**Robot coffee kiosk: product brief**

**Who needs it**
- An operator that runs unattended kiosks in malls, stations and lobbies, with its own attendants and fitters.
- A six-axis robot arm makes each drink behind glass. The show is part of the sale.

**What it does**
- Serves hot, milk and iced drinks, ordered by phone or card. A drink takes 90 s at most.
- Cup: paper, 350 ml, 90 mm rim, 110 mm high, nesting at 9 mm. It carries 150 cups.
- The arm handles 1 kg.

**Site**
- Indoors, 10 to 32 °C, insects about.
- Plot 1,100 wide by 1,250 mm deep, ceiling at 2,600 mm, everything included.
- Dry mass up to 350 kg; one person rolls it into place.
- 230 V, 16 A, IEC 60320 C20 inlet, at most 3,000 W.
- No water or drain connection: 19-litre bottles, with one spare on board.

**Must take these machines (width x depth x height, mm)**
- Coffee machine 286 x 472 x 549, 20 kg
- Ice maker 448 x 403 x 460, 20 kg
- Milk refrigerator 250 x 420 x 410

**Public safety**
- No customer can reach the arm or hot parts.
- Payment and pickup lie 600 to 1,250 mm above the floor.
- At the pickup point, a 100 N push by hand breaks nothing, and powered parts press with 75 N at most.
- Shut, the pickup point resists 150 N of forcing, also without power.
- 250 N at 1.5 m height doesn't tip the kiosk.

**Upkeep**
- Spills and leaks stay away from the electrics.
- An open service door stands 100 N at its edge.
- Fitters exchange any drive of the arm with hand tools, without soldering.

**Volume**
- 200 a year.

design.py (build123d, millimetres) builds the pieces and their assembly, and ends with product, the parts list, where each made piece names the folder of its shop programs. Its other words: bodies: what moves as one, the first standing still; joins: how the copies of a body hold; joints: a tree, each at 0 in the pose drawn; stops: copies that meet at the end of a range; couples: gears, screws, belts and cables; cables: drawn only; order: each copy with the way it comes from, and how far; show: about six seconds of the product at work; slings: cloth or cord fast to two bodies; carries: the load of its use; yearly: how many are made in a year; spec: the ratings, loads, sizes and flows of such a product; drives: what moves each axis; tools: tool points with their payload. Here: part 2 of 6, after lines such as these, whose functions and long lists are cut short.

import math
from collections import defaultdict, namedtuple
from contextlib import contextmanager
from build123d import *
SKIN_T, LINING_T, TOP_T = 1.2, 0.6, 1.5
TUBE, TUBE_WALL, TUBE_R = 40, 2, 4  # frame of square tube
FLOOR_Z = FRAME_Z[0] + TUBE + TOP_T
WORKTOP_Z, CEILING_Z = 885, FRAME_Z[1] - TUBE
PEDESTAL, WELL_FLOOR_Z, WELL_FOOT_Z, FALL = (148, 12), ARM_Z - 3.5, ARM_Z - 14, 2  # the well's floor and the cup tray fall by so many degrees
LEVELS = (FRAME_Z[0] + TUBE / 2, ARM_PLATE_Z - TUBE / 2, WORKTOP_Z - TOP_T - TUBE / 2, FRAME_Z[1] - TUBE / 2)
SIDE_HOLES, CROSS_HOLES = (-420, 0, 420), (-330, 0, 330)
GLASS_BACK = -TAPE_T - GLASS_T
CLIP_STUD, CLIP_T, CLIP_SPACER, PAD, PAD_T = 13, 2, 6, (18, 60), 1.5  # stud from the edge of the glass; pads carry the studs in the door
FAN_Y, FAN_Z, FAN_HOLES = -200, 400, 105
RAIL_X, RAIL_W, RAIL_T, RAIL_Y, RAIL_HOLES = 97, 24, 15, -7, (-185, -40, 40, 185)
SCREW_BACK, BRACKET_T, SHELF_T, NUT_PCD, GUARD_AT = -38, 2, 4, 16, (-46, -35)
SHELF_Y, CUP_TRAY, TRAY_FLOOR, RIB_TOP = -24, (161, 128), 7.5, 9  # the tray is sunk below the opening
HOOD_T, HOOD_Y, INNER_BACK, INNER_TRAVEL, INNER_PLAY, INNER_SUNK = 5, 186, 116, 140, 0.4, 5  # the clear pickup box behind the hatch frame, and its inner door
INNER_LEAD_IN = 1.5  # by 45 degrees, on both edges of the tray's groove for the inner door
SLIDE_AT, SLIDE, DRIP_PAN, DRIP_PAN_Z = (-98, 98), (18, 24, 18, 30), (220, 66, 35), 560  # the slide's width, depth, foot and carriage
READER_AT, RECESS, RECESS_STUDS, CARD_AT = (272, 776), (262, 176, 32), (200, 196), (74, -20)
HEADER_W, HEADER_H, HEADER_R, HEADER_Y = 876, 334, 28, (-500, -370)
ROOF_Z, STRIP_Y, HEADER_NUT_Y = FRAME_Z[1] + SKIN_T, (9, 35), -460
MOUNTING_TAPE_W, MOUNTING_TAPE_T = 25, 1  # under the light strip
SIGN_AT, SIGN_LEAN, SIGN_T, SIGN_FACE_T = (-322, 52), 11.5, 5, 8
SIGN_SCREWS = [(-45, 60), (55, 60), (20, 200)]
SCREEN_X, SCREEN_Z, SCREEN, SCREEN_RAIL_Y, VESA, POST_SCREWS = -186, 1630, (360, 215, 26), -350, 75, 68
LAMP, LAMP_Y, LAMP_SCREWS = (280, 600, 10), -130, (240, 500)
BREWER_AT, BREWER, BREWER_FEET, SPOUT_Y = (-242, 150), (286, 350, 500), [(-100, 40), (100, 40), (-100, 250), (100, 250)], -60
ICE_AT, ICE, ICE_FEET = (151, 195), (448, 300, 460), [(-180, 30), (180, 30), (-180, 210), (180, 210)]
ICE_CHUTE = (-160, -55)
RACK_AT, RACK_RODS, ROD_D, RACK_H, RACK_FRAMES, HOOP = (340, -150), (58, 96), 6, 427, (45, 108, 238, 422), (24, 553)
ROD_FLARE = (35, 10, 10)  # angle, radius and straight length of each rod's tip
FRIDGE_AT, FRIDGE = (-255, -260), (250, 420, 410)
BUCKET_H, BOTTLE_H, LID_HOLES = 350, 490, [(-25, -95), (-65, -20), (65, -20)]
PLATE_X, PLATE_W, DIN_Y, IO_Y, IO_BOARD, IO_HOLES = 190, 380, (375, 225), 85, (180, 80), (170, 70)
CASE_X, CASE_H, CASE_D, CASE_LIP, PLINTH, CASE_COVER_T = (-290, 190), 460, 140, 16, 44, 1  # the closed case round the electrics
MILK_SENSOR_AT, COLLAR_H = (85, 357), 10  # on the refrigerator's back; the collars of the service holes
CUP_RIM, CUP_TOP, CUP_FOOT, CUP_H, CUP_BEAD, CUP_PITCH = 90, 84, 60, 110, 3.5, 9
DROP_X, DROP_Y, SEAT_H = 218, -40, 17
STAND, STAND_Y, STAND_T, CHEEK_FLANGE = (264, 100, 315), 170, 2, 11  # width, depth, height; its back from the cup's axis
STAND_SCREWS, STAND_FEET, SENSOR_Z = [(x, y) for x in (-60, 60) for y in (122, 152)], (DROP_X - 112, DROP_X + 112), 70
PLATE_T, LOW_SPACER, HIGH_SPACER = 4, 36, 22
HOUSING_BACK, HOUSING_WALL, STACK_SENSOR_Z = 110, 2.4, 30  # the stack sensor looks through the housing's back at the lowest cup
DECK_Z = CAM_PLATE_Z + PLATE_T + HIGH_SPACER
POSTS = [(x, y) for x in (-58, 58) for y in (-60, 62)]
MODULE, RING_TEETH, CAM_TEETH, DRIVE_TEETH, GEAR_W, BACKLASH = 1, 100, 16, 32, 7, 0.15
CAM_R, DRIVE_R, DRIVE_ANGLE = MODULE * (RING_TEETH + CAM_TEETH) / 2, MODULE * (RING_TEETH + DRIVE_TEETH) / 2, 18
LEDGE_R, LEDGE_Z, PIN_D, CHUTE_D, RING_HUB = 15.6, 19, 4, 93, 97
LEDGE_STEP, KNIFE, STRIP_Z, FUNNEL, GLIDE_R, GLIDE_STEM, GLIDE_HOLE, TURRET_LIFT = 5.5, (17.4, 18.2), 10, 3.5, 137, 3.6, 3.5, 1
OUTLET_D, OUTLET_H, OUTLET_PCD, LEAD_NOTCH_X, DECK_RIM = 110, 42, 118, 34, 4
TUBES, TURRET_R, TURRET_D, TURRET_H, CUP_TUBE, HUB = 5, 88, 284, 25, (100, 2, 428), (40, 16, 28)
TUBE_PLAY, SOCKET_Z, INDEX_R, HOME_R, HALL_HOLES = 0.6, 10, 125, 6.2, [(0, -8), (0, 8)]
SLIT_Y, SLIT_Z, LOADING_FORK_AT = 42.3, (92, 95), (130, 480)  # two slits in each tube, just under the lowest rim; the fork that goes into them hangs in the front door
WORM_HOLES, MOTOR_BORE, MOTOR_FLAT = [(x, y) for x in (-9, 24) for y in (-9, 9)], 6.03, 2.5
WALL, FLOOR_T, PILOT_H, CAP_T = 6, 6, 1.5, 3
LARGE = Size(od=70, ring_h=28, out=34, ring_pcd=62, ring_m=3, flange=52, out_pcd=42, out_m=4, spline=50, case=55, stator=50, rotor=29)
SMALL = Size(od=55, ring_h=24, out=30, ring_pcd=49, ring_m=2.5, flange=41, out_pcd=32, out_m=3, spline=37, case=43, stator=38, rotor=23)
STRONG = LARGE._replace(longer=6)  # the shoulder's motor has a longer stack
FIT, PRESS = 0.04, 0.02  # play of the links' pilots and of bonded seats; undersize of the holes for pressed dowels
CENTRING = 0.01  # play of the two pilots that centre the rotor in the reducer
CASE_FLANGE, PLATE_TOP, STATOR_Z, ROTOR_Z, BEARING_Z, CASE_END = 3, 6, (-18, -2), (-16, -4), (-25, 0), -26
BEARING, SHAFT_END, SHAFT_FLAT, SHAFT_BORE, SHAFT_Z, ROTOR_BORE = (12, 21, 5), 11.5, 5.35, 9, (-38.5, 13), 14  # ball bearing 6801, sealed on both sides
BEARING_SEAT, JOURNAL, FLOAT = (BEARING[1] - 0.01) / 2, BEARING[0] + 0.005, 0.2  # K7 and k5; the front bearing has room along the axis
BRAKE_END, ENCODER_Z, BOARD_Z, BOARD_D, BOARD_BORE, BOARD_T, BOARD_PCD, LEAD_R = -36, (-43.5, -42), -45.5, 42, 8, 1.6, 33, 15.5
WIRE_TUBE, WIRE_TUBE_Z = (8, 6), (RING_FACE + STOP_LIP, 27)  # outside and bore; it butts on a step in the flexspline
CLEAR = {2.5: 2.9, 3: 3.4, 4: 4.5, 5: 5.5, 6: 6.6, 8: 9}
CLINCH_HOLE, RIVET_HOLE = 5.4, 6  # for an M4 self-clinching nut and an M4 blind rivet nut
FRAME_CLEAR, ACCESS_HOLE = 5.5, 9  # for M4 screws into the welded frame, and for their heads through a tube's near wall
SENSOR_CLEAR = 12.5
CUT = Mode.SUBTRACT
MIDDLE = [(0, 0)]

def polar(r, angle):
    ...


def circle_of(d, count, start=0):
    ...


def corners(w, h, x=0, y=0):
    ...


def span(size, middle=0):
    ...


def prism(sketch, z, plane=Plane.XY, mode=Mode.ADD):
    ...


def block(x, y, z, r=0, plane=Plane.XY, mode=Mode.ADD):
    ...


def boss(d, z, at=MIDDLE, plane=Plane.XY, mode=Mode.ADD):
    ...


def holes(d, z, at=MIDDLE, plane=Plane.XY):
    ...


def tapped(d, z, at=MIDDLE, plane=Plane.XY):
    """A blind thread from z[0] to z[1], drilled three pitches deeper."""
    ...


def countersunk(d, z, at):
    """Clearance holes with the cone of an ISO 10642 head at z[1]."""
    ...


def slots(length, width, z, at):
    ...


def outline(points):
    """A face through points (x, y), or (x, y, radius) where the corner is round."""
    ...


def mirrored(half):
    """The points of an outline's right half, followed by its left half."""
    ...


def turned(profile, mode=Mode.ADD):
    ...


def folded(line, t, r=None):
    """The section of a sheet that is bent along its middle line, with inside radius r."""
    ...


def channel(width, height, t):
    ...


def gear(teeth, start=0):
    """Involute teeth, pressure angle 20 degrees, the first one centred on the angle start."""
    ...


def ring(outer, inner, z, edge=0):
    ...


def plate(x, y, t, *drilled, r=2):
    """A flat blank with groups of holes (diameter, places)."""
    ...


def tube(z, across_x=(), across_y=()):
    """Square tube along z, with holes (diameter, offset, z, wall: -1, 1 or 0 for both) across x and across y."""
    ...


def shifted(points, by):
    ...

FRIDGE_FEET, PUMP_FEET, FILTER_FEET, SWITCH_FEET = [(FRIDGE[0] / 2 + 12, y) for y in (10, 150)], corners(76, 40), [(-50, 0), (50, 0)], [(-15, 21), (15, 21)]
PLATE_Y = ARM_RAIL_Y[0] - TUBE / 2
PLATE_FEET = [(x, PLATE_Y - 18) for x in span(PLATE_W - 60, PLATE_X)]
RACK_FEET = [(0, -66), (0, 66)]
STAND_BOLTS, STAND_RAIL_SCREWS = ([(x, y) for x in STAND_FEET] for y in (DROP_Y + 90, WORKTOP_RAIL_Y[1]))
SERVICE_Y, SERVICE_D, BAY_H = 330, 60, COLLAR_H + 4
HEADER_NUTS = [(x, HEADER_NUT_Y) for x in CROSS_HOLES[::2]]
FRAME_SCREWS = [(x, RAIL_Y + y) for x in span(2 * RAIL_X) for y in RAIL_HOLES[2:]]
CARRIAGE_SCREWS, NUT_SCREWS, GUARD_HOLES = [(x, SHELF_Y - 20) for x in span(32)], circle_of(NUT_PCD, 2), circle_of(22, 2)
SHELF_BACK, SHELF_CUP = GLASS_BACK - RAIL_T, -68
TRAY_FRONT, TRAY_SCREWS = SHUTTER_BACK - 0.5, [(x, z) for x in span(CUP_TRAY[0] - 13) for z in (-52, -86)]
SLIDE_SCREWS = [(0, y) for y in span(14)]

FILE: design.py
def make_hatch_shelf():
    t, top = SHELF_T, Plane.XZ.offset(-SHELF_Y)
    flat = SHELF_BACK - 2 * t - 3
    with BuildPart() as p:
        for ear in ((-RAIL_X - 8, -RAIL_X + 15), (RAIL_X - 15, RAIL_X + 8)):
            prism(folded([(RAIL_Y + RAIL_HOLES[3] + 10, SHELF_BACK - t / 2), (SHELF_Y - t / 2, SHELF_BACK - t / 2), (SHELF_Y - t / 2, flat - 5)], t), ear, Plane.YZ)
        prism(outline(mirrored([(RAIL_X - 19, TRAY_FRONT), (RAIL_X - 19, flat), (RAIL_X + 8, flat), (RAIL_X + 8, -INNER_BACK, 6)])), (0, t), top)
        holes(CLEAR[3], (SHELF_BACK - t, SHELF_BACK), FRAME_SCREWS)
        holes(CLEAR[4], (0, t), TRAY_SCREWS + shifted(GUARD_HOLES, GUARD_AT), top)
        holes(CLEAR[3], (0, t), [(x, -y) for x, y in shifted(SLIDE_SCREWS, SLIDE_AT)], top)
        with Locations(*[top.location * Pos(*at) * Rot(180, 0, 0) for at in shifted(GUARD_HOLES, GUARD_AT)]):
            Cone(0, 1.12 * 4, 1.12 * 4, align=(Align.CENTER, Align.CENTER, Align.MAX), mode=CUT)
    return p.part


# The tray's own frame: x across, y inward from the door's skin, z up from the shelf.
BASIN_X, BASIN_Y, RIB_END = 68, (4 - TRAY_FRONT, 99, INNER_BACK - 4), 84  # its front, and where its back wall starts and ends to funnel
GROOVES, GROOVE_W, SPOUT_W, SPOUT_END, SENSOR_H, WALL_SCREWS = range(-60, 61, 20), 14, 10, 155, 15, (38, 102)
FALLING = Plane.XY.rotated((-FALL, 0, 0)).move(Pos(0, 0, TRAY_FLOOR))
INNER_SLOT = (INNER_BACK - INNER_PLAY, INNER_BACK + HOOD_T + INNER_PLAY)


def tray_outline():
    w, d = CUP_TRAY[0] / 2, CUP_TRAY[1]
    return outline(mirrored([(w, -TRAY_FRONT, 2), (w, d, 3), (SPOUT_W / 2 + 4, d, 6), (SPOUT_W / 2 + 4, SPOUT_END, 2)]))


def basin(front, inset=0):
    _, corner, back = BASIN_Y
    return outline([(BASIN_X - inset, front, 6), (BASIN_X - inset, corner - inset, 6), (0, back - inset, 6), (inset - BASIN_X, corner - inset, 6), (inset - BASIN_X, front, 6)])


def make_cup_tray():
    """The cup stands on level ribs inside a fence; between them the floor falls to the back, and the spout ends over the well."""
    high, (front, corner, _) = -SHELF_Y, BASIN_Y
    with BuildPart() as p:
        prism(tray_outline(), (0, high))
        prism(basin(front), (RIB_TOP, high), mode=CUT)
        for x in GROOVES:
            block(span(GROOVE_W, x), (front + 1, corner - 2), (0, high / 2), 6, FALLING, CUT)
        prism(basin(RIB_END, 1), (0, high / 2), FALLING, CUT)
        block(span(SPOUT_W), (corner, SPOUT_END + 8), (0, high + 5), 4, FALLING, CUT)
        block(span(2 * CUP_TRAY[0]), INNER_SLOT, (high - INNER_SUNK - 1, high), mode=CUT)  # takes the inner door's edge
        chamfer(p.edges().group_by(Axis.Z)[-1].filter_by(Axis.X).filter_by_position(Axis.Y, INNER_SLOT[0] - 1, INNER_SLOT[1] + 1), INNER_LEAD_IN)
        tapped(4, (0, 10), [(x, -z) for x, z in TRAY_SCREWS])
        for side in (-1, 1):
            tapped(4, (side * CUP_TRAY[0] / 2, side * (CUP_TRAY[0] / 2 - 8.5)), [(y, SENSOR_H) for y in WALL_SCREWS], Plane.YZ)
        holes(12, (BASIN_X, CUP_TRAY[0]), [(-SHELF_CUP, SENSOR_H)], Plane.YZ)  # M12x1 for the cup sensor
    return p.part


HOOD_X, HOOD_FRONT = CUP_TRAY[0] / 2 + HOOD_T, SHELF_T + 0.5 - SHELF_BACK
CURTAIN_Y, CURTAIN_SCREWS, INNER_SCREWS = 19, [(x, 0) for x in span(136)], (8, 23)


def make_hood_wall():
    """x inward, y up from the shelf."""
    high = HOOD_Y - SHELF_Y
    with BuildPart() as p:
        prism(outline([(HOOD_FRONT + 5, 0), (INNER_SLOT[0], 0), (INNER_SLOT[0], high), (HOOD_FRONT, high), (HOOD_FRONT, 5)]), (0, HOOD_T))
        holes(CLEAR[4], (0, HOOD_T), [(x, SENSOR_H) for x in WALL_SCREWS])
        holes(SENSOR_CLEAR, (0, HOOD_T), [(-SHELF_CUP, SENSOR_H)])
    return p.part


def make_hood_roof():
    """Its tongue reaches between the shutter's rails to the pane, and the inner door rises through its slot."""
    tongue, front, ears, back = CUP_TRAY[0] / 2, 0.5 - GLASS_BACK, INNER_BACK - 5, INNER_SLOT[1] + 13
    with BuildPart() as p:
        prism(outline(mirrored([(tongue, front, 2), (tongue, HOOD_FRONT), (HOOD_X, HOOD_FRONT), (HOOD_X, ears, 1.5), (HOOD_X + 8, ears, 3), (HOOD_X + 8, back, 8)])), (0, HOOD_T))
        block(span(2 * HOOD_X + 4), INNER_SLOT, (0, HOOD_T), 1.5, mode=CUT)
        slots(124, 5, (0, HOOD_T), [(0, CURTAIN_Y)])
        holes(3, (0, HOOD_T), shifted(CURTAIN_SCREWS, (0, CURTAIN_Y)))
    return p.part


def make_inner_door():
    """Shut, it stands in the tray's groove and the roof's slot; the tab at its foot is screwed to the slide."""
    top, tab, foot = HOOD_Y + 2 * HOOD_T, SLIDE_AT[0] - SLIDE[0] / 2, SHELF_Y + SLIDE[2]
    with BuildPart() as p:
        prism(outline([(HOOD_X, -INNER_SUNK, 2), (HOOD_X, top, 4), (-HOOD_X, top, 4), (-HOOD_X, foot + SLIDE[3], 3), (tab, foot + SLIDE[3], 3), (tab, -INNER_SUNK, 3)]), (0, HOOD_T))
        holes(CLEAR[3], (0, HOOD_T), [(SLIDE_AT[0], foot + y) for y in INNER_SCREWS])
    return p.part


def make_door_slide():
    """Foot, guide with the lead screw inside, and motor."""
    w, d, foot, carriage = SLIDE
    head = foot + carriage + INNER_TRAVEL
    with BuildPart() as p:
        block(span(w), span(d), (0, foot), 2)
        block(span(10), span(14), (foot, head))
        block(span(w), span(d), (head, head + 36), 6)
        holes(3, (0, 8), SLIDE_SCREWS)
    return p.part


SLIDE_FACE = INNER_BACK - SLIDE_AT[1]


def make_slide_carriage():
    w, d, foot, high = SLIDE
    with BuildPart() as p:
        block(span(w), (-d / 2, SLIDE_FACE), (foot, foot + high), 1)
        block(span(10.1), span(14.1), (foot, foot + high), mode=CUT)
        holes(3, (-SLIDE_FACE, 7 - SLIDE_FACE), [(0, foot + z) for z in INNER_SCREWS], Plane.XZ)
    return p.part


def make_hand_curtain():
    """It looks down through the roof, between the shutter and the cup."""
    with BuildPart() as p:
        block(span(148), span(14), (0, 8), 2)
        block(span(120), span(4), (0, 0.5), mode=CUT)
        holes(CLEAR[3], (0, 8), CURTAIN_SCREWS)
    return p.part


def make_drip_pan():
    """Under the shutter's slot and its drive; it holds a whole drink, and its corners are sealed with silicone."""
    (w, d, h), t = DRIP_PAN, 1
    with BuildPart() as p:
        prism(channel(w, h, t), span(d - 4 * t, -d / 2), Plane.XZ)
        prism(Pos(d / 2, 0) * channel(d, h, t), span(w - 4 * t), Plane.YZ)
    return p.part


def make_photo_sensor():
    with BuildPart() as p:
        boss(12, (-32, 0))
        holes(8, (-0.5, 0))
    return p.part


def guard_part(deep, high):
    """The shutter's safety switch or its coded tag, standing on its mounting face."""
    with BuildPart() as p:
        block(span(40), span(deep), (0, high), 2)
        holes(4, (0, high), GUARD_HOLES)
    return p.part


CARD_SCREWS = [(CARD_AT[0] + x, CARD_AT[1] + y) for x in (-20, 20) for y in (-44, 44)]
RECESS_Z = (-17, -13, -PAD_T - 4, 3)  # back, floor of the recess, back of the rim's flange, front
RIM_BEVELS = (3, 1.4)  # inside and outside


def make_reader_recess():
    w, h, r = RECESS
    back, floor, flange, front = RECESS_Z
    with BuildPart() as p:
        block(span(w + 12), span(h + 36), (flange, -PAD_T), 12)
        block(span(w), span(h), (back, front), r)
        block(span(w - 28), span(h - 28), (floor, front), r - 12, mode=CUT)
        rim = p.faces().sort_by(Axis.Z)[-1]
        for edges, size in zip((rim.inner_wires()[0].edges(), rim.outer_wire().edges()), RIM_BEVELS):
            chamfer(edges, size)
        block(span(36, CARD_AT[0]), span(70, CARD_AT[1]), (back, floor), 6, mode=CUT)
        holes(CLEAR[4], (flange, 0), corners(*RECESS_STUDS))
        holes(CLEAR[3], (back, floor), CARD_SCREWS)
    return p.part


def make_card_reader():
    with BuildPart() as p:
        block(span(56), span(104), (0, 13), 4)
        block(span(34), span(68), (-36, 0), 6)
        for y, high, deep in ((37, 16, 1), (5, 8, 1.5), (-22, 5, 1.5), (-42, 12, 9)):  # display, keys and card slot
            block(span(32 if deep > 2 else 44), span(high, y), (13 - deep, 13), 1, mode=CUT)
        holes(3, (0, 7), corners(40, 88))
    return p.part


def make_mains_inlet():
    with BuildPart() as p:
        block(span(54), span(34), (-4, 0), 6)
        block(span(31.5), span(23.5), (-26, 3), 2)
        block(span(28), span(20), (-16, 3), 2, mode=CUT)
        holes(3, (-4, 0), [(x, 0) for x in span(42)])
    return p.part


# ================================================================ header: x across, y up from the roof, z toward the customer
def header_outline():
    return outline(mirrored([(HEADER_W / 2, 2 * SKIN_T), (HEADER_W / 2, HEADER_H, HEADER_R)]))


def header_foot(reach):
    prism(folded([(20, -SKIN_T / 2), (SKIN_T / 2, -SKIN_T / 2), (SKIN_T / 2, reach)], SKIN_T), span(HEADER_W - 8), Plane.YZ)


SIGN = Pos(*SIGN_AT) * Rot(0, 0, SIGN_LEAN)
SIGN_NUTS = [tuple((SIGN * Pos(*at)).position)[:2] for at in SIGN_SCREWS]


def make_header_face():
    with BuildPart() as p:
        prism(header_outline(), (-SKIN_T, 0))
        header_foot(HEADER_Y[0] - HEADER_NUT_Y - 14)
        holes(CLINCH_HOLE, (-SKIN_T, 0), [(x, HEADER_Y[0] - y) for x, y in HEADER_NUTS], Plane.XZ)
        holes(CLINCH_HOLE, (-SKIN_T, 0), SIGN_NUTS)
        slots(200, 10, (-SKIN_T, 0), [(215 * (k - 1.5), sum(STRIP_Y) / 2) for k in range(4)])
    return p.part


def make_header_back():
    reach = SCREEN_RAIL_Y - HEADER_Y[1]
    with BuildPart() as p:
        prism(header_outline(), (-SKIN_T, 0))
        header_foot(reach + 12)
        holes(FRAME_CLEAR, (-SKIN_T, 0), [(x, reach) for x in CROSS_HOLES], Plane.XZ)
    return p.part


def make_header_band():
    x, top = (HEADER_W - SKIN_T) / 2, HEADER_H - SKIN_T / 2
    with BuildPart() as p:
        prism(folded([(-x, 0), (-x, top), (x, top), (x, 0)], SKIN_T, HEADER_R - SKIN_T), (HEADER_Y[0] - HEADER_Y[1] + SKIN_T, -SKIN_T))
    return p.part


def make_light_strip():
    return plate(span(HEADER_W), STRIP_Y, SIGN_T, r=1)


def make_mounting_tape():
    """It is clear, and it yields as the acrylic strip grows on the steel."""
    return plate(span(HEADER_W - 2), span(MOUNTING_TAPE_W, sum(STRIP_Y) / 2), MOUNTING_TAPE_T, r=0)


def make_light_bar():
    return plate(span(840), span(18), 8)


HEART_AT = (39, 392)


def heart(size):
    with BuildSketch() as s:
        with Locations((-size / 4.4, size / 6), (size / 4.4, size / 6)):
            Circle(size / 3.6)
        Polygon((-0.46 * size, 0.03 * size), (0, -0.48 * size), (0.46 * size, 0.03 * size), (0, size / 6), align=None)
    return s.sketch


def make_sign_back():
    ear = [(-133, 240, 4), (-146, 222, 20), (-150, 100, 6), (-115, 100)]  # carries the first figure of the lettering
    half = [(103, 0, 56), (131, 268), (150, 268, 18), (150, 325, 18), (130, 325), (102, 372, 14)]
    with BuildPart() as p:
        prism(outline(half + mirrored(half)[6:-1] + ear + [(-103, 0, 56)]), (0, SIGN_T))
        prism(Pos(*HEART_AT) * Rot(0, 0, -SIGN_LEAN) * heart(50), (0, SIGN_T))
        countersunk(4, (0, SIGN_T), SIGN_SCREWS)
    return p.part


def sign_face(half):
    with BuildPart() as p:
        prism(outline(mirrored(half)), (0, SIGN_FACE_T))
    return p.part


def make_sign_cup():
    return sign_face([(94, 10, 46), (119, 260, 2)])


def make_sign_rim():
    return sign_face([(140, 278, 10), (140, 315, 10)])


def make_sign_lid():
    return sign_face([(118, 324, 1), (96, 363, 8)])


def make_sign_heart():
    with BuildPart() as p:
        prism(heart(44), (0, SIGN_FACE_T))
    return p.part


# ================================================================ in the cell
POST_PLATE_T = 3
SCREEN_POST_Z = (SCREEN_Z - 30, CEILING_Z - LINING_T - POST_PLATE_T)
POST_LEAD_Z = SCREEN_POST_Z[1] - 25


def make_screen_post():
    return tube(SCREEN_POST_Z, (), [(14, 0, z, side) for z, side in ((POST_LEAD_Z, 1), (SCREEN_Z, -1))])


def make_post_plate():
    return plate(span(POST_SCREWS + 18), span(TUBE + 4), POST_PLATE_T, (FRAME_CLEAR, [(x, 0) for x in span(POST_SCREWS)]), r=4)


def make_screen_plate():  # VESA 75
    return plate(span(VESA + 20), span(VESA + 20), POST_PLATE_T, (CLEAR[4], corners(VESA, VESA)), (14, MIDDLE), r=6)


def make_screen():
    w, h, t = SCREEN
    with BuildPart() as p:
        block(span(w), span(h), (12, t), 3)
        block(span(w - 80), span(h - 60), (0, 12), 12)
        block(span(w - 16), span(h - 20), (t - 0.6, t), mode=CUT)
        holes(4, (0, 8), corners(VESA, VESA))
    return p.part


def make_lamp():
    w, d, t = LAMP
    with BuildPart() as p:
        block(span(w), span(d), (-t, 0), 4)
        block(span(w - 16), span(d - 16), (-t, 1 - t), mode=CUT)
        holes(4, (-7, 0), corners(*LAMP_SCREWS))
    return p.part


BREWER_BROW = ((-108, 338), (-76, BREWER[2]))


def service_bay(machine_at):  # where cords and hoses enter a machine from below
    holes(80, (0, BAY_H), [(0, SERVICE_Y - machine_at[1])])


def make_coffee_machine():
    w, d, h = BREWER
    with BuildPart() as p:
        prism(outline([(0, 0), (d, 0), (d, h, 10), (*BREWER_BROW[1], 4), (*BREWER_BROW[0], 3), (-96, 308, 8), (0, 308)]), span(w), Plane.YZ)
        block(span(w - 20), (0, 4), (106, 243), mode=CUT)  # the cup's alcove
        block(span(w - 20), (0, 7), (242, 245), mode=CUT)  # seam under the upper front panel
        prism(outline([(4, 106), (-6, 106), (-6, 112, 2), (4, 138)]), span(w - 20), Plane.YZ)  # splash ledge
        block(span(242), (0, 4), (40, 106), mode=CUT)
        block(span(w), (-110, -98), (324, 326), mode=CUT)  # seam under the display's frame
        block(span(82), (0, 4), (245, 308), mode=CUT)  # the spout slides in this slot
        block(span(74), (-96, 10), (237, 310), 14)
        block(span(66), (-92, 10), (233, 237), 12)
        block(span(72), (-95, 10), (213, 233), 14)
        boss(14, (199, 213), [(x, SPOUT_Y) for x in span(28)])
        holes(6, (0, 12), BREWER_FEET)
        service_bay(BREWER_AT)
        for k in range(8):
            block(span(200), (d - 3, d), span(6, 300 + 16 * k), mode=CUT)
    return p.part


def make_coffee_display():
    return plate(span(BREWER[0] - 14), span(148), 2, r=3)


def make_bean_hopper():
    with BuildPart() as p:
        block(span(146, 9), (0, 190), (0, 42), 16)
    return p.part


def make_hopper_lid():
    with BuildPart() as p:
        block(span(146, 9), (0, 190), (42, 49), 16)
        fillet(p.edges().group_by(Axis.Z)[-1], 4)
    return p.part


def make_drip_tray():
    with BuildPart() as p:
        block(span(BREWER[0] - 6), (-122, 0), (0, 40), 8)
        block(span(240), (-4, 4), (40, 105))  # grounds drawer
        slots(220, 5, (34, 40), [(0, -20 - 12 * k) for k in range(8)])
    return p.part


def make_ice_maker():
    w, d, h = ICE
    with BuildPart() as p:
        block(span(w), (0, d), (0, h), 6)
        block(span(w - 60), (30, d - 30), (h - 2, h), 10, mode=CUT)
        block(span(56, ICE_CHUTE[0]), (ICE_CHUTE[1] - 28, 10), (262, 300), 10)  # ice chute and its drip tray
        holes(44, (262, 296), [ICE_CHUTE])
        block(span(110, ICE_CHUTE[0]), (ICE_CHUTE[1] - 48, 10), (4, 22), 8)
        block(span(102, ICE_CHUTE[0]), (ICE_CHUTE[1] - 44, -4), (7, 22), 5, mode=CUT)
        for k in range(10):
            block(span(300), (d - 3, d), span(6, 80 + 16 * k), mode=CUT)
        holes(6, (0, 12), ICE_FEET)
        service_bay(ICE_AT)
    return p.part


def make_rack_foot():
    return plate(span(RACK_RODS[0] + 14), span(150), 5, (4, RACK_FEET), (ROD_D + 0.2, corners(*RACK_RODS)), r=5)


def make_rack_rod():
    """Its tip is bent outward, as a lead-in."""
    angle, r, tip = ROD_FLARE
    with BuildPart() as p:
        with BuildLine(Plane.XZ) as path:
            Line((0, 0), (0, RACK_H))
            bend = JernArc((0, RACK_H), (0, 1), r, -angle)
            Line(bend @ 1, bend @ 1 + (bend % 1) * tip)
        with BuildSketch():
            Circle(ROD_D / 2)
        sweep(path=path.line)
    return p.part


def make_rack_frame():
    w, d = RACK_RODS
    with BuildPart() as p:
        block(span(w + 14), span(d + 14), (0, 5), 7)
        block(span(w - 12), span(d - 3), (0, 5), 3, mode=CUT)
        holes(ROD_D + 0.2, (0, 5), corners(w, d))
    return p.part


HOOP_FOOT = RACK_FRAMES[0] - 10


def make_rack_hoop():
    w, top = HOOP
    with BuildPart() as p:
        with BuildLine(Plane.XZ) as path:
            Line((-w / 2, HOOP_FOOT), (-w / 2, top - w / 2))
            ThreePointArc((-w / 2, top - w / 2), (0, top), (w / 2, top - w / 2))
            Line((w / 2, top - w / 2), (w / 2, HOOP_FOOT))
        with BuildSketch(Plane.XY.offset(HOOP_FOOT)):
            with Locations((-w / 2, 0)):
                Circle(ROD_D / 2)
        sweep(path=path.line)
    return p.part


def make_stop_button():  # 22 mm mounting
    with BuildPart() as p:
        turned([(0, -45), (10, -45), (10, -14), (11, -14), (11, 0), (15, 0), (15, 8), (9, 8), (9, 14), (20, 14), (20, 26, 8), (0, 26)])
    return p.part


# ================================================================ below the worktop
def make_refrigerator():
    w, d, h = FRIDGE
    with BuildPart() as p:
        block(span(w), (40 - d / 2, d / 2), (0, h), 8)
        block(span(w - 10), (-d / 2 + 30, 44 - d / 2), (10, h - 6))
        block(span(w), (-d / 2, 36 - d / 2), (6, h), 10)
        block((w / 2 - 40, w / 2 - 20), (-d / 2, 10 - d / 2), (h - 200, h - 60), mode=CUT)
        for x, y in FRIDGE_FEET:  # fixing lugs
            block((w / 2 - 10, x + 9), span(30, y), (0, 3), 4)
        holes(FRAME_CLEAR, (0, 3), FRIDGE_FEET)
        holes(12, (-d / 2, 60 - d / 2), [MILK_SENSOR_AT], Plane.XZ)
    return p.part


def make_milk_sensor():
    """The plug of the refrigerator's temperature probe and level switch."""
    with BuildPart() as p:
        turned([(0, -55), (6, -55), (6, 0), (12, 0), (12, 10, 2), (0, 10)])
    return p.part


def make_water_pump():
    with BuildPart() as p:
        block(span(92), span(70), (0, 6), 8)
        block(span(40), span(50), (6, 16))
        boss(60, (-60, 30), [(0, 40)], Plane.XZ)
        block(span(66), span(66, 43), (30, 70), 10, Plane.XZ)
        boss(14, (70, 92), [(x, -50) for x in span(36)])
        holes(CLEAR[4], (0, 6), PUMP_FEET)
    return p.part


FILTER_AXIS = 52  # the cartridge's axis from the bracket


def make_filter_head():
    with BuildPart() as p:
        block(span(120), span(50), (0, 4), 6)
        block(span(40), span(40), (4, FILTER_AXIS - 20))
        boss(70, span(60), [(0, FILTER_AXIS)], Plane.XZ)
        boss(14, (-48, -30), [(x, FILTER_AXIS) for x in span(40)], Plane.XZ)
        holes(30, (10, 30), [(0, FILTER_AXIS)], Plane.XZ)
        holes(CLEAR[4], (0, 4), FILTER_FEET)
    return p.part


def make_water_filter():
    """A quarter turn frees it from its head."""
    with BuildPart() as p:
        turned([(0, -280), (45, -280, 15), (45, 0, 6), (15, 0), (15, 19), (0, 19)])
    return p.part


def make_water_bottle():
    with BuildPart() as p:
        turned([(0, 0), (134, 0, 20), (134, 370, 50), (28, 430, 10), (28, BOTTLE_H), (26, BOTTLE_H), (26, 429, 12), (132, 369, 48), (132, 2, 18), (0, 2)])
    return p.part


def make_suction_lance():
    with BuildPart() as p:
        for d, z in ((62, (BOTTLE_H, BOTTLE_H + 15)), (51, (BOTTLE_H - 15, BOTTLE_H)), (16, (6, BOTTLE_H - 15)), (32, (20, 45))):  # cap, spigot, tube and float
            boss(d, z)
    return p.part


def make_waste_bucket():
    h = BUCKET_H
    with BuildPart() as p:
        turned([(0, 0), (122, 0), (140, h - 5), (146, h - 5), (146, h), (138, h), (120, 2), (0, 2)])
    return p.part


def make_bucket_lid():
    with BuildPart() as p:
        turned([(0, 0), (135, 0), (135, -6), (137, -6), (137, 0), (148, 0), (148, 3), (0, 3)])
        holes(16, (0, 3), LID_HOLES)
        holes(10, (0, 3))
    return p.part


def make_float_switch():
    with BuildPart() as p:
        for d, z in ((18, (3, 9)), (10, (0, 3)), (18, (-3, 0)), (8, (-70, -3)), (26, (-65, -40))):  # nut, thread, flange, stem and float
            boss(d, z)
    return p.part


def make_leak_sensor():
    return plate(span(40), span(30), 10, r=4)


def make_drain():
    """Welded in from below, flush with the well's floor."""
    with BuildPart() as p:
        turned([(5, -34), (7, -34), (7, -14), (10, -14), (10, -TOP_T - 1.5), (16, -TOP_T - 1.5), (16, -TOP_T), (10, -TOP_T), (10, 0), (8, 0), (5, -3)])
    return p.part


def make_fan():
    with BuildPart() as p:
        block(span(120), span(120), (-25, 0), 6)
        holes(114, (-25, 0))
        boss(44, (-25, -1))
        with Locations(*[Rot(0, 0, a) * Pos(39, 0, -23.5) for a in range(0, 360, 90)]):
            Box(40, 4, 3)
        with Locations(*[Rot(0, 0, 360 * k / 7) * Pos(37, 0, -11) * Rot(35, 0, 0) for k in range(7)]):
            Box(36, 22, 1.5)
        holes(4, (-25, 0), corners(FAN_HOLES, FAN_HOLES))
    return p.part


def make_door_switch():
    with BuildPart() as p:
        block(span(46), span(58), (0, 22), 3)
        block(span(46), (13, 29), (10, 22), mode=CUT)
        holes(CLEAR[4], (0, 10), SWITCH_FEET)
    return p.part


def make_switch_magnet():
    return plate(span(46), span(22), 30, r=3)


DIN_SCREWS = [(x, y) for y in DIN_Y for x in span(300)]
IO_SCREWS = corners(*IO_HOLES) + [(0, y) for y in span(IO_HOLES[1])]
IO_POSTS = shifted(IO_SCREWS, (0, IO_Y))
EARTH_AT, DOOR_EARTH_AT, FRAME_EARTH_X = (130, 105), ((300, 570), (345, 175)), -200
CASE_SCREWS = [(x, y) for x in (CASE_X[0] + 60, CASE_X[1] - 60) for y in (PLINTH - 7, CASE_H - 9)]
# name: middle and size of the cut-out, and the places of the leads in it
ENTRIES = {"Rear entry": ((-235, 374), (92, 48), [(11 * i - 38.5, 11 * j - 16.5) for j in range(4) for i in range(8)]), "Front entry": ((110, 17), (92, 16), [(10 * i - 40, 0) for i in range(9)])}
pierced = {name: {} for name in ENTRIES}


def make_electrical_plate():
    """The case's back, roof and floor; the floor is turned up into a plinth on its three other sides."""
    t, (left, right), face = TOP_T, CASE_X, CASE_D - TOP_T / 2
    with BuildPart() as p:
        prism(folded([(CASE_H - CASE_LIP, face), (CASE_H - t / 2, face), (CASE_H - t / 2, t / 2), (t / 2, t / 2), (t / 2, face), (PLINTH, face)], t), CASE_X, Plane.YZ)
        for ends in ((left, left + 2 * t), (right - 2 * t, right)):
            block(ends, (0, 2 * t + 0.5), (0, CASE_D), mode=CUT)
        prism(Pos((left + right) / 2, 0) * channel(right - left, PLINTH, t), (2 * t + 0.5, CASE_D - 2 * t - 0.5))
        holes(FRAME_CLEAR, (0, t), [(x, LEVELS[1] - FLOOR_Z) for x in span(PLATE_W - 60)])
        holes(CLEAR[4], (-t, 0), [(x - PLATE_X, PLATE_Y - y) for x, y in PLATE_FEET], Plane.XZ)
        holes(CLINCH_HOLE, (0, t), DIN_SCREWS)
        holes(CLINCH_HOLE, (CASE_D - t, CASE_D), CASE_SCREWS)
        holes(4, (0, t), [EARTH_AT])
        holes(4.2, (0, t), IO_POSTS)
        for ((x, y), (w, h), _), z in zip(ENTRIES.values(), (0, CASE_D - t)):
            block(span(w, x), span(h, y), (z, z + t), 4, mode=CUT)
    return p.part

def make_electrical_cover():
    """It laps over the case's roof and plinth, and comes off only with a key; its two corners are sealed with silicone. The vents face the side skin, and no 3 mm rod passes them."""
    t, foot, front = CASE_COVER_T, PLINTH - 14, CASE_D + CASE_COVER_T / 2
    left, right, top = CASE_X[0] - 0.5 - t / 2, CASE_X[1] + 0.5 + t / 2, CASE_H + 0.5 + t / 2
    with BuildPart() as p:
        prism(folded([(left, 0), (left, front), (right, front), (right, 0)], t), (1.5 * t - top, -foot), Plane.XZ)
        prism(folded([(foot, front), (top, front), (top, 0)], t), (left + 1.5 * t, right - 1.5 * t), Plane.YZ)
        holes(CLEAR[4], (CASE_D, CASE_D + t), CASE_SCREWS)
        for y in [low + 6 * k for low in (PLINTH + 12, CASE_H - 80) for k in range(10)]:
            block(span(2.5, y), span(100, CASE_D / 2), span(t, right), plane=Plane.YZ, mode=CUT)
    return p.part


def cable_entry(name):
    """A rubber plate that snaps into its cut-out; each lead pierces its own membrane."""
    _, (w, h), _ = ENTRIES[name]
    with BuildPart() as p:
        block(span(w + 0.6), span(h + 0.6), (-4, 0), 4.3)
        block(span(w + 6), span(h + 6), (0, 2), 7)
        for at, d in pierced[name].items():
            holes(d, (-4, 2), [at])
    return p.part


def make_earth_lug():
    with BuildPart() as p:
        boss(8, (0, 0.8))
        block((0, 10), span(4), (0, 0.8))
        boss(4, (8, 16), [(0, 2.2)], Plane.YZ)
        holes(4.3, (0, 0.8))
    return p.part


def grommet(hole, high=1.5):
    r = hole / 2
    with BuildPart() as p:
        turned([(r - 3, -4), (r - 0.3, -4), (1.03 * r, -3), (1.03 * r, 0), (r + 1.5, 0), (r + 1.5, high), (r - 3, high)])
    return p.part


def make_tie_mount():
    with BuildPart() as p:
        block(span(28), span(28), (0, 4), 2)
        block(span(28), span(5), (1.5, 3), mode=CUT)
    return p.part


def make_din_rail():  # EN 60715, 35 x 7.5
    with BuildPart() as p:
        prism(outline(mirrored([(13.5, 0), (13.5, 6.5), (17.5, 6.5), (17.5, 7.5), (12.5, 7.5), (12.5, 1)])), span(350), Plane.YZ)
        holes(CLEAR[4], (0, 1), [(x, 0) for x in span(300)])
    return p.part


# name: rail, place along it, width, height, depth
DIN_UNITS = {"Leakage breaker": (0, [150], 36, 82, 70), "Terminal block": (0, [85], 80, 56, 54), "Safety relay": (0, [20, -111], 23, 99, 112), "Contactor": (0, [-25, -75], 45, 58, 62),
             "Router": (0, [-140], 30, 83, 74), "Arm supply": (1, [115], 86, 125, 128), "Control supply": (1, [30], 40, 125, 113), "Computer": (1, [-90], 60, 140, 115),
             "Arm breaker": (1, [-3], 18, 90, 70), "Brake chopper": (1, [-36], 36, 110, 100), "Mains contactor": (1, [-150], 36, 85, 66)}


def din_unit(name):
    w, h, d = DIN_UNITS[name][2:]
    with BuildPart() as p:
        prism(outline(mirrored([(h / 2, 2), (h / 2, d - 14), (h / 2 - 14, d - 14), (h / 2 - 14, d, 2)])), span(w), Plane.YZ)
        prism(outline(mirrored([(17, 2), (17, 6.5), (17.5, 6.5), (17.5, 7.5)])), span(w), Plane.YZ, CUT)  # the clip for the rail
        holes(4, (d - 17, d - 14), [(x, y) for x in range(6 - w // 2, w // 2 - 3, 10) for y in span(h - 14)])  # terminal screws
    return p.part


def make_io_board():
    return plate(span(IO_BOARD[0]), span(IO_BOARD[1]), BOARD_T, (3.2, IO_SCREWS), r=3)


# ================================================================ cup magazine: the origin is on the axis of the falling cup
def make_stand():
    w, d, h = STAND
    t = STAND_T
    with BuildPart() as p:
        prism(folded([(-d, t / 2), (-t / 2, t / 2), (-t / 2, h - t / 2), (t / 2 - d, h - t / 2), (t / 2 - d, h - 18)], t), span(w - 2 * t), Plane.YZ)
        holes(CLEAR[4], (h - t, h), shifted(STAND_SCREWS, (0, -STAND_Y)))
        holes(FRAME_CLEAR, (0, t), shifted(STAND_BOLTS + STAND_RAIL_SCREWS, (-DROP_X, -DROP_Y - STAND_Y)))
        holes(SENSOR_CLEAR, (0, t), [(0, SENSOR_Z)], Plane.XZ)  # for the cup sensor
    return p.part


def make_stand_cheek():
    """Its front edge is turned outward."""
    (_, d, h), t = STAND, STAND_T
    with BuildPart() as p:
        prism(folded([(0, t / 2), (t / 2 - d, t / 2), (t / 2 - d, CHEEK_FLANGE)], t), (-h, 0), Plane.XZ)
    return p.part


def housing_outline(grow):
    with BuildSketch() as s:
        add(outline([(-73, -76, 14), (66, -76, 14), (66, -55, 6), (83, -50, 8), (83, 42, 8), (66, 48, 6), (66, HOUSING_BACK, 14), (-73, HOUSING_BACK, 14)]))
        if grow:
            offset(amount=grow)
    return s.sketch


OUTLET_SCREWS, CAM_PINS = circle_of(OUTLET_PCD, 3, 90), circle_of(2 * CAM_R, TUBES, -90)
CAM_MOTOR = Pos(*polar(DRIVE_R, DRIVE_ANGLE)) * Rot(0, 0, DRIVE_ANGLE - 9.5 * 360 / DRIVE_TEETH)  # a gap of the pinion faces the ring
TURRET_MOTOR = Pos(0, TURRET_R) * Rot(0, 0, 180)

HALL_AT = shifted([polar(DRIVE_R, DRIVE_ANGLE)], (HOME_R, 0)) + [(0, TURRET_R + INDEX_R)]  # over the pinion's magnets and under the turret's
HALL_SCREWS = [screw for at in HALL_AT for screw in shifted(HALL_HOLES, at)]
GLIDES = shifted(circle_of(2 * GLIDE_R, 6), (0, TURRET_R))
HOME_MAGNETS, INDEX_MAGNETS = circle_of(2 * HOME_R, 2, 90), circle_of(2 * INDEX_R, TUBES, 90)


def motor_screws(motor):
    return [tuple((motor * Pos(*at)).position)[:2] for at in WORM_HOLES]


def make_separator_base():
    with BuildPart() as p:
        prism(outline([(-81, -83, 18), (89, -83, 18), (89, STAND_Y - 4, 8), (-81, STAND_Y - 4, 8)]), (0, PLATE_T))
        holes(CHUTE_D + 1, (0, PLATE_T))
        holes(CLEAR[4], (0, PLATE_T), POSTS)
        holes(4, (0, PLATE_T), STAND_SCREWS)
        holes(3, (0, PLATE_T), OUTLET_SCREWS)
    return p.part


def make_cam_plate():
    with BuildPart() as p:
        prism(housing_outline(-0.4), (0, PLATE_T))
        block(span(200), (70, 120), (0, PLATE_T), mode=CUT)
        holes(RING_HUB + 0.4, (0, PLATE_T))
        holes(CLEAR[4], (0, PLATE_T), POSTS)
        holes(PIN_D - PRESS, (0, PLATE_T), CAM_PINS)
        holes(7, (0, PLATE_T), [polar(DRIVE_R, DRIVE_ANGLE)])
        countersunk(3, (0, PLATE_T), motor_screws(CAM_MOTOR))
    return p.part


def make_deck():
    with BuildPart() as p:
        prism(housing_outline(3), (0, PLATE_T))
        boss(TURRET_D + 2 * DECK_RIM, (0, PLATE_T), [(0, TURRET_R)])
        holes(CHUTE_D, (0, PLATE_T))
        turned([(0, PLATE_T - FUNNEL), (CHUTE_D / 2, PLATE_T - FUNNEL), (CHUTE_D / 2 + FUNNEL, PLATE_T), (0, PLATE_T)], CUT)  # gathers a stack from either wall of its tube
        holes(GLIDE_HOLE, (0, PLATE_T), GLIDES)
        holes(4, (0, PLATE_T), POSTS)
        holes(PIN_D + 0.3, (0, PLATE_T), CAM_PINS)
        holes(7, (0, PLATE_T), [(0, TURRET_R)])
        holes(3, (0, PLATE_T), HALL_SCREWS)
        countersunk(3, (0, PLATE_T), motor_screws(TURRET_MOTOR))
    return p.part


def make_glide():
    """Six of them carry the turret's rim, so that the motor's shaft only centres and turns it."""
    with BuildPart() as p:
        turned([(0, -PLATE_T - 4), (GLIDE_STEM / 2, -PLATE_T - 4, 1), (GLIDE_STEM / 2, 0), (4.5, 0), (4, TURRET_LIFT), (0, TURRET_LIFT)])
    return p.part


def make_separator_housing():
    high, r = DECK_Z - PLATE_T, SENSOR_CLEAR / 2
    port = Plane((0, HOUSING_BACK + HOUSING_WALL, STACK_SENSOR_Z - PLATE_T), x_dir=(1, 0, 0), z_dir=(0, -1, 0))
    with BuildPart() as p:
        prism(housing_outline(HOUSING_WALL), (0, high))
        prism(housing_outline(5), (0, 12))  # the band round its foot
        prism(housing_outline(0), (0, high), mode=CUT)
        for x in (-52, 46):  # ribs on the front
            block(span(3, x), (-81, -77), (0, high))
        block(span(16, LEAD_NOTCH_X), span(10, HOUSING_BACK), (high - 14, high), mode=CUT)  # way for the leads
        holes(SENSOR_CLEAR, (0, HOUSING_WALL), plane=port)  # for the stack sensor, with a gable that prints without support
        prism(outline([(0, 0), polar(r, 45), (0, r * math.sqrt(2)), polar(r, 135)]), (0, HOUSING_WALL), port, CUT)
    return p.part


OUTLET = [(CHUTE_D / 2, 0), (CHUTE_D / 2, -OUTLET_H), (OUTLET_D / 2, -OUTLET_H, 3), (OUTLET_D / 2, -3), (OUTLET_PCD / 2 + 5, -3), (OUTLET_PCD / 2 + 5, 0)]


def make_cup_outlet():
    with BuildPart() as p:
        turned(OUTLET)
        holes(CLEAR[3], (-3, 0), OUTLET_SCREWS)
    return p.part


def gear_tip(teeth):
    return MODULE * (teeth + 2) / 2


RING_BLANK = [(CHUTE_D / 2 - 0.5, 0.3 - PLATE_T), (RING_HUB / 2, 0.3 - PLATE_T), (RING_HUB / 2, 0), (gear_tip(RING_TEETH), 0), (gear_tip(RING_TEETH), GEAR_W), (CHUTE_D / 2 - 0.5, GEAR_W)]
PINION_BLANK = [(MOTOR_BORE / 2, 0), (gear_tip(DRIVE_TEETH), 0), (gear_tip(DRIVE_TEETH), GEAR_W), (9, GEAR_W), (9, 15), (MOTOR_BORE / 2, 15)]


def make_ring_gear():
    with BuildPart() as p:
        prism(gear(RING_TEETH), (0, GEAR_W))
        boss(RING_HUB, (0.3 - PLATE_T, 0))
        holes(CHUTE_D - 1, (-PLATE_T, GEAR_W))
    return p.part


def make_drive_pinion():
    with BuildPart() as p:
        prism(gear(DRIVE_TEETH), (0, GEAR_W))
        boss(18, (GEAR_W, 15))
        holes(MOTOR_BORE, (0, 15))
        holes(3.1, (0, 15), HOME_MAGNETS)
        holes(3, (0, 9), [(0, 11)], Plane.YZ)
    return p.part


CAM_FOOT, CAM_HUB, CAM_CORE, DRAFT = GEAR_W + 0.4, 11.5, (4.4, 9.8, 9.6), math.tan(math.radians(1))  # the core: its two radii and its floor
SHUT_OFF = math.tan(math.radians(4))  # the lean of the step between the two ledges, on which the mould's halves shut
STRIPPER = [(-20, STRIP_Z), (-2, STRIP_Z), (10.5, KNIFE[0]), (20, KNIFE[0])]  # the underside of the upper ledge, along y


def knife_side():
    """The side of the upper ledge, in x and z."""
    return outline([(-4 + SHUT_OFF * (z - LEDGE_Z), z) for z in (-30, 50)] + [(50, 50), (50, -30)])


def make_cup_cam():
    """The stack drops from the upper ledge to the lower; the upper one's knife then enters over the lowest rim, and its ramp strips that cup. For cups that nest 5 to 10 apart."""
    low, top, (inner, outer, floor), bore = LEDGE_Z - LEDGE_STEP, HIGH_SPACER - 0.4, CAM_CORE, PIN_D / 2 + 0.1
    groove = lambda high: turned([(CAM_HUB + 0.2, high), (LEDGE_R - 2, high), (LEDGE_R - 1.8, CAM_FOOT), (CAM_HUB, CAM_FOOT)], CUT)  # cores a ledge from below
    with BuildPart() as upper:
        turned([(0, STRIP_Z), (LEDGE_R + DRAFT * (LEDGE_Z - STRIP_Z), STRIP_Z), (LEDGE_R, LEDGE_Z), (0, LEDGE_Z)])
        prism(outline([(-20, 0), *STRIPPER, (20, 0)]), span(40), Plane.YZ, CUT)
        prism(outline([(-5, KNIFE[1] - 0.16), (1, LEDGE_Z), (-5, LEDGE_Z)]), (-20, 0), Plane.XZ, CUT)
        turned([(0, CAM_FOOT), (CAM_HUB - DRAFT * (LEDGE_Z - CAM_FOOT), CAM_FOOT), (CAM_HUB, LEDGE_Z), (0, LEDGE_Z)])
        groove(KNIFE[0] - 0.4)
        prism(knife_side(), span(40), Plane.XZ, Mode.INTERSECT)
    with BuildPart() as p:
        turned([(0, CAM_FOOT), (LEDGE_R + DRAFT * (low - CAM_FOOT), CAM_FOOT), (LEDGE_R, low), (CAM_HUB + DRAFT * (LEDGE_Z - low), low), (CAM_HUB, LEDGE_Z), (0, LEDGE_Z)])
        groove(low - 2)
        prism(knife_side(), span(40), Plane.XZ, CUT)
        add(upper.part)
        boss(2 * CAM_HUB - 0.4, (LEDGE_Z, top))
        turned([(inner, floor), (outer, floor), (outer + DRAFT * (top - floor), top), (inner - DRAFT * (top - floor), top)], CUT)
        prism(gear(CAM_TEETH, 180 / CAM_TEETH), (0, CAM_FOOT))
        turned([(0, 0), (bore + 0.6 * DRAFT * CAM_FOOT, 0), (bore, CAM_FOOT), (bore + 0.6 * DRAFT * (top - CAM_FOOT), top), (0, top)], CUT)
    return p.part


MOTOR_TAGS = [(y, -12.5) for y in span(17)]  # the solder tags on the can's end


def worm_gearmotor():
    with BuildPart() as p:
        block((-15, 31), span(32), (-25, 0), 3)
        boss(24.4, (31, 62), [(0, -12.5)], Plane.YZ)
        boss(2.5, (62, 66), MOTOR_TAGS, Plane.YZ)
        holes(6.1, (-20, 0))
        holes(12.2, (-16.1, -9.9))
        holes(3, (-6, 0), WORM_HOLES)
    return p.part


def gearmotor_shaft():
    with BuildPart() as p:
        boss(6, (-19.9, 18.5))
        boss(12, (-16, -10))  # hub of the worm wheel
        block((MOTOR_FLAT, 4), span(6), (5, 18.5), mode=CUT)
    return p.part


HUB_PROFILE = [(MOTOR_FLAT, 0), (HUB[0] / 2 - 0.05, 0), (HUB[0] / 2 - 0.05, HUB[1] - 0.5), (HUB[0] / 2 - 0.55, HUB[1]), (MOTOR_FLAT, HUB[1])]
HUB_SCREWS = circle_of(HUB[2], 4, 45)
TUBE_PLACES = circle_of(2 * TURRET_R, TUBES, -90)


def d_bore(d, flat):
    with BuildSketch() as s:
        Circle(d / 2)
        split(bisect_by=Plane.YZ.offset(flat + FIT / 2), keep=Keep.BOTTOM)
    return s.sketch


def make_turret_hub():
    with BuildPart() as p:
        turned(HUB_PROFILE)
        prism(d_bore(MOTOR_BORE, MOTOR_FLAT), (0, HUB[1]), mode=CUT)
        holes(4, (0, HUB[1]), HUB_SCREWS)
        holes(3, (0, 10), [(0, 8)], Plane.YZ)
        holes(4.5, (10, HUB[0]), [(0, 8)], Plane.YZ)
    return p.part


def make_turret_base():
    d, wall, _ = CUP_TUBE
    with BuildPart() as p:
        boss(TURRET_D, (0, TURRET_H))
        holes(d - 2 * wall, (0, TURRET_H), TUBE_PLACES)
        holes(d + TUBE_PLAY, (SOCKET_Z, TURRET_H), TUBE_PLACES)
        holes(6.1, (0, TURRET_H), INDEX_MAGNETS)
        holes(HUB[0], (0, HUB[1]))
        holes(CLEAR[4], (0, TURRET_H), HUB_SCREWS)
    return p.part


def make_cup_tube():
    d, wall, high = CUP_TUBE
    with BuildPart() as p:
        boss(d, (0, high))
        holes(d - 2 * wall, (0, high))
        for y in ((SLIT_Y, d), (-d, -SLIT_Y)):
            block(span(d), y, SLIT_Z, mode=CUT)
    return p.part


def make_loading_fork():
    """The tubes' catch: pushed into a tube's slits it carries the stack by its lowest rim, so that tube and cups are lifted out, filled and set back as one."""
    r = CUP_TUBE[0] / 2
    bow, tip = -50, -135
    with BuildPart() as p:
        prism(outline(mirrored([(14, 12, 10), (14, bow + 14, 10), (r + 2, bow + 14, 14), (r + 2, tip, 2), (SLIT_Y + 3, tip, 2), (SLIT_Y, tip + 8), (SLIT_Y, bow, 6)])), (0, 2))
        holes(CLEAR[4], (0, 2))
    return p.part


def make_knurled_nut():
    with BuildPart() as p:
        turned([(2, 0), (4, 0), (4, 5.2), (8, 5.2), (8, 9.2), (2, 9.2)])
    return p.part


def clover(t):
    boss(CUP_TUBE[0] + 10, (0, t), TUBE_PLACES)
    boss(2 * TURRET_R, (0, t))


def make_turret_ring():
    with BuildPart() as p:
        clover(5)
        holes(CUP_TUBE[0] + TUBE_PLAY, (0, 5), TUBE_PLACES)
    return p.part


def make_turret_lid():
    with BuildPart() as p:
        clover(3)
    return p.part


def make_hall_switch():
    return plate(span(11), span(26), 3, (3.2, HALL_HOLES), r=1)


SEAT = [(0, 0), (42, 0), (42, SEAT_H + 11), (40, SEAT_H + 11), (CUP_FOOT / 2 + 1, SEAT_H), (0, SEAT_H)]


def make_cup_seat():  # where the arm sets down the next cup
    with BuildPart() as p:
        turned(SEAT)
        tapped(4, (0, 11))
    return p.part


def cups(count):
    """A cup with a 90 mm rolled rim, or a stack of them."""
    points = [(0, 0), (CUP_FOOT / 2, 0)]
    for k in range(count):
        z = CUP_H + k * CUP_PITCH
        points += [(CUP_TOP / 2, z - CUP_BEAD), (CUP_RIM / 2, z - CUP_BEAD), (CUP_RIM / 2, z), (CUP_TOP / 2 - 0.6, z)]
    with BuildPart() as p:
        turned(points + [(CUP_FOOT / 2 - 0.6, z - CUP_H + 5), (0, z - CUP_H + 5)])
    return p.part


# ================================================================ joint cartridges
def ring_screws(s):
    return circle_of(s.ring_pcd, 6)


def output_screws(s):
    return circle_of(s.out_pcd, 6, 30)


def output_dowel(s):
    return [(-s.out_pcd / 2, 0)]


BOARD_SCREWS, LEAD_AT = circle_of(BOARD_PCD, 3), polar(LEAD_R, 60)


def stretched(profile, s):
    """What lies behind the stator moves back with a longer motor."""
    return [(r, z - s.longer if z <= ROTOR_Z[0] else z) for r, z in profile]


def case_profile(s):
    seat, body, lip, floor = (s.stator + FIT) / 2, (s.case - FIT) / 2, BEARING[1] / 2 - 1.5, BEARING_Z[0] + BEARING[2]
    return stretched([(lip, CASE_END), (body - 0.5, CASE_END), (body, CASE_END + 0.5), (body, 0), (s.od / 2, 0), (s.od / 2, CASE_FLANGE), (seat + 0.5, CASE_FLANGE), (seat, CASE_FLANGE - 0.5),
            (seat, STATOR_Z[0]), (seat - 1, STATOR_Z[0]), (seat - 1, floor), (BEARING_SEAT + 0.3, floor), (BEARING_SEAT, floor - 0.3), (BEARING_SEAT, BEARING_Z[0]), (lip, BEARING_Z[0])], s)


def motor_case(s):
    with BuildPart() as p:
        turned(case_profile(s))
        holes(CLEAR[s.ring_m], (0, CASE_FLANGE), ring_screws(s))
        holes(2.5, (CASE_END, STATOR_Z[0] - 1), BOARD_SCREWS, Plane.XY.offset(-s.longer))
        holes(3.5, (CASE_END, STATOR_Z[0] - 1), [LEAD_AT], Plane.XY.offset(-s.longer))
    return p.part


def front_plate_profile(s):
    lip, pilot, spigot = BEARING[1] / 2 - 1.5, (s.spline - CENTRING) / 2 + 1, (s.stator + FIT - CENTRING) / 2
    return [(BEARING_SEAT, 0.3), (BEARING_SEAT + 0.3, 0), (spigot - 0.5, 0), (spigot, 0.5), (spigot, CASE_FLANGE), (s.od / 2, CASE_FLANGE), (s.od / 2, PLATE_TOP),
            (pilot, PLATE_TOP), (pilot, PLATE_TOP + 1.2), (pilot - 0.3, PLATE_TOP + PILOT_H), (lip, PLATE_TOP + PILOT_H), (lip, BEARING[2] + FLOAT), (BEARING_SEAT, BEARING[2] + FLOAT)]


def front_plate(s):
    with BuildPart() as p:
        turned(front_plate_profile(s))
        holes(CLEAR[s.ring_m], (0, PLATE_TOP), ring_screws(s))
    return p.part


def make_large_motor_case():
    return motor_case(LARGE)


def make_shoulder_motor_case():
    return motor_case(STRONG)


def make_small_motor_case():
    return motor_case(SMALL)


def make_large_front_plate():
    return front_plate(LARGE)


def make_small_front_plate():
    return front_plate(SMALL)


def shaft_profile(s, stock=0):
    """stock: left on the two journals for grinding. The front one carries its bearing and the wave generator."""
    end, seat, hub, bore, (low, high) = (SHAFT_END - FIT) / 2, JOURNAL / 2 + stock, (ROTOR_BORE - FIT) / 2, SHAFT_BORE / 2, SHAFT_Z
    rear, front = BEARING_Z[0] + BEARING[2], BEARING_Z[1]
    return stretched([(bore, low), (end - 0.3, low), (end, low + 0.3), (end, CASE_END), (seat, CASE_END + 0.7), (seat, rear), (hub, rear), (hub, ROTOR_Z[1]), (8, ROTOR_Z[1]), (8, -2), (hub, -2), (hub, front),
            (seat, front), (seat, high - 0.7), (end, high), (bore, high)], s)


SHAFT_FLATS, GEAR_Z = ((SHAFT_Z[0], CASE_END - 1), (9.5, SHAFT_Z[1])), 8.5


def rotor_shaft(s):
    with BuildPart() as p:
        turned(shaft_profile(s))
        for z, back in zip(SHAFT_FLATS, (s.longer, 0)):
            block((SHAFT_FLAT, 8), span(12), z, plane=Plane.XY.offset(-back), mode=CUT)
    return p.part


def make_rotor_shaft():
    return rotor_shaft(LARGE)


def make_shoulder_rotor_shaft():
    return rotor_shaft(STRONG)


def reaching(z, s):
    return z[0] - s.longer, z[1]


def make_wire_tube():
    return ring(WIRE_TUBE[0] - FIT, WIRE_TUBE[1], WIRE_TUBE_Z, 0.3)


def make_shoulder_wire_tube():
    return ring(WIRE_TUBE[0] - FIT, WIRE_TUBE[1], reaching(WIRE_TUBE_Z, STRONG), 0.3)
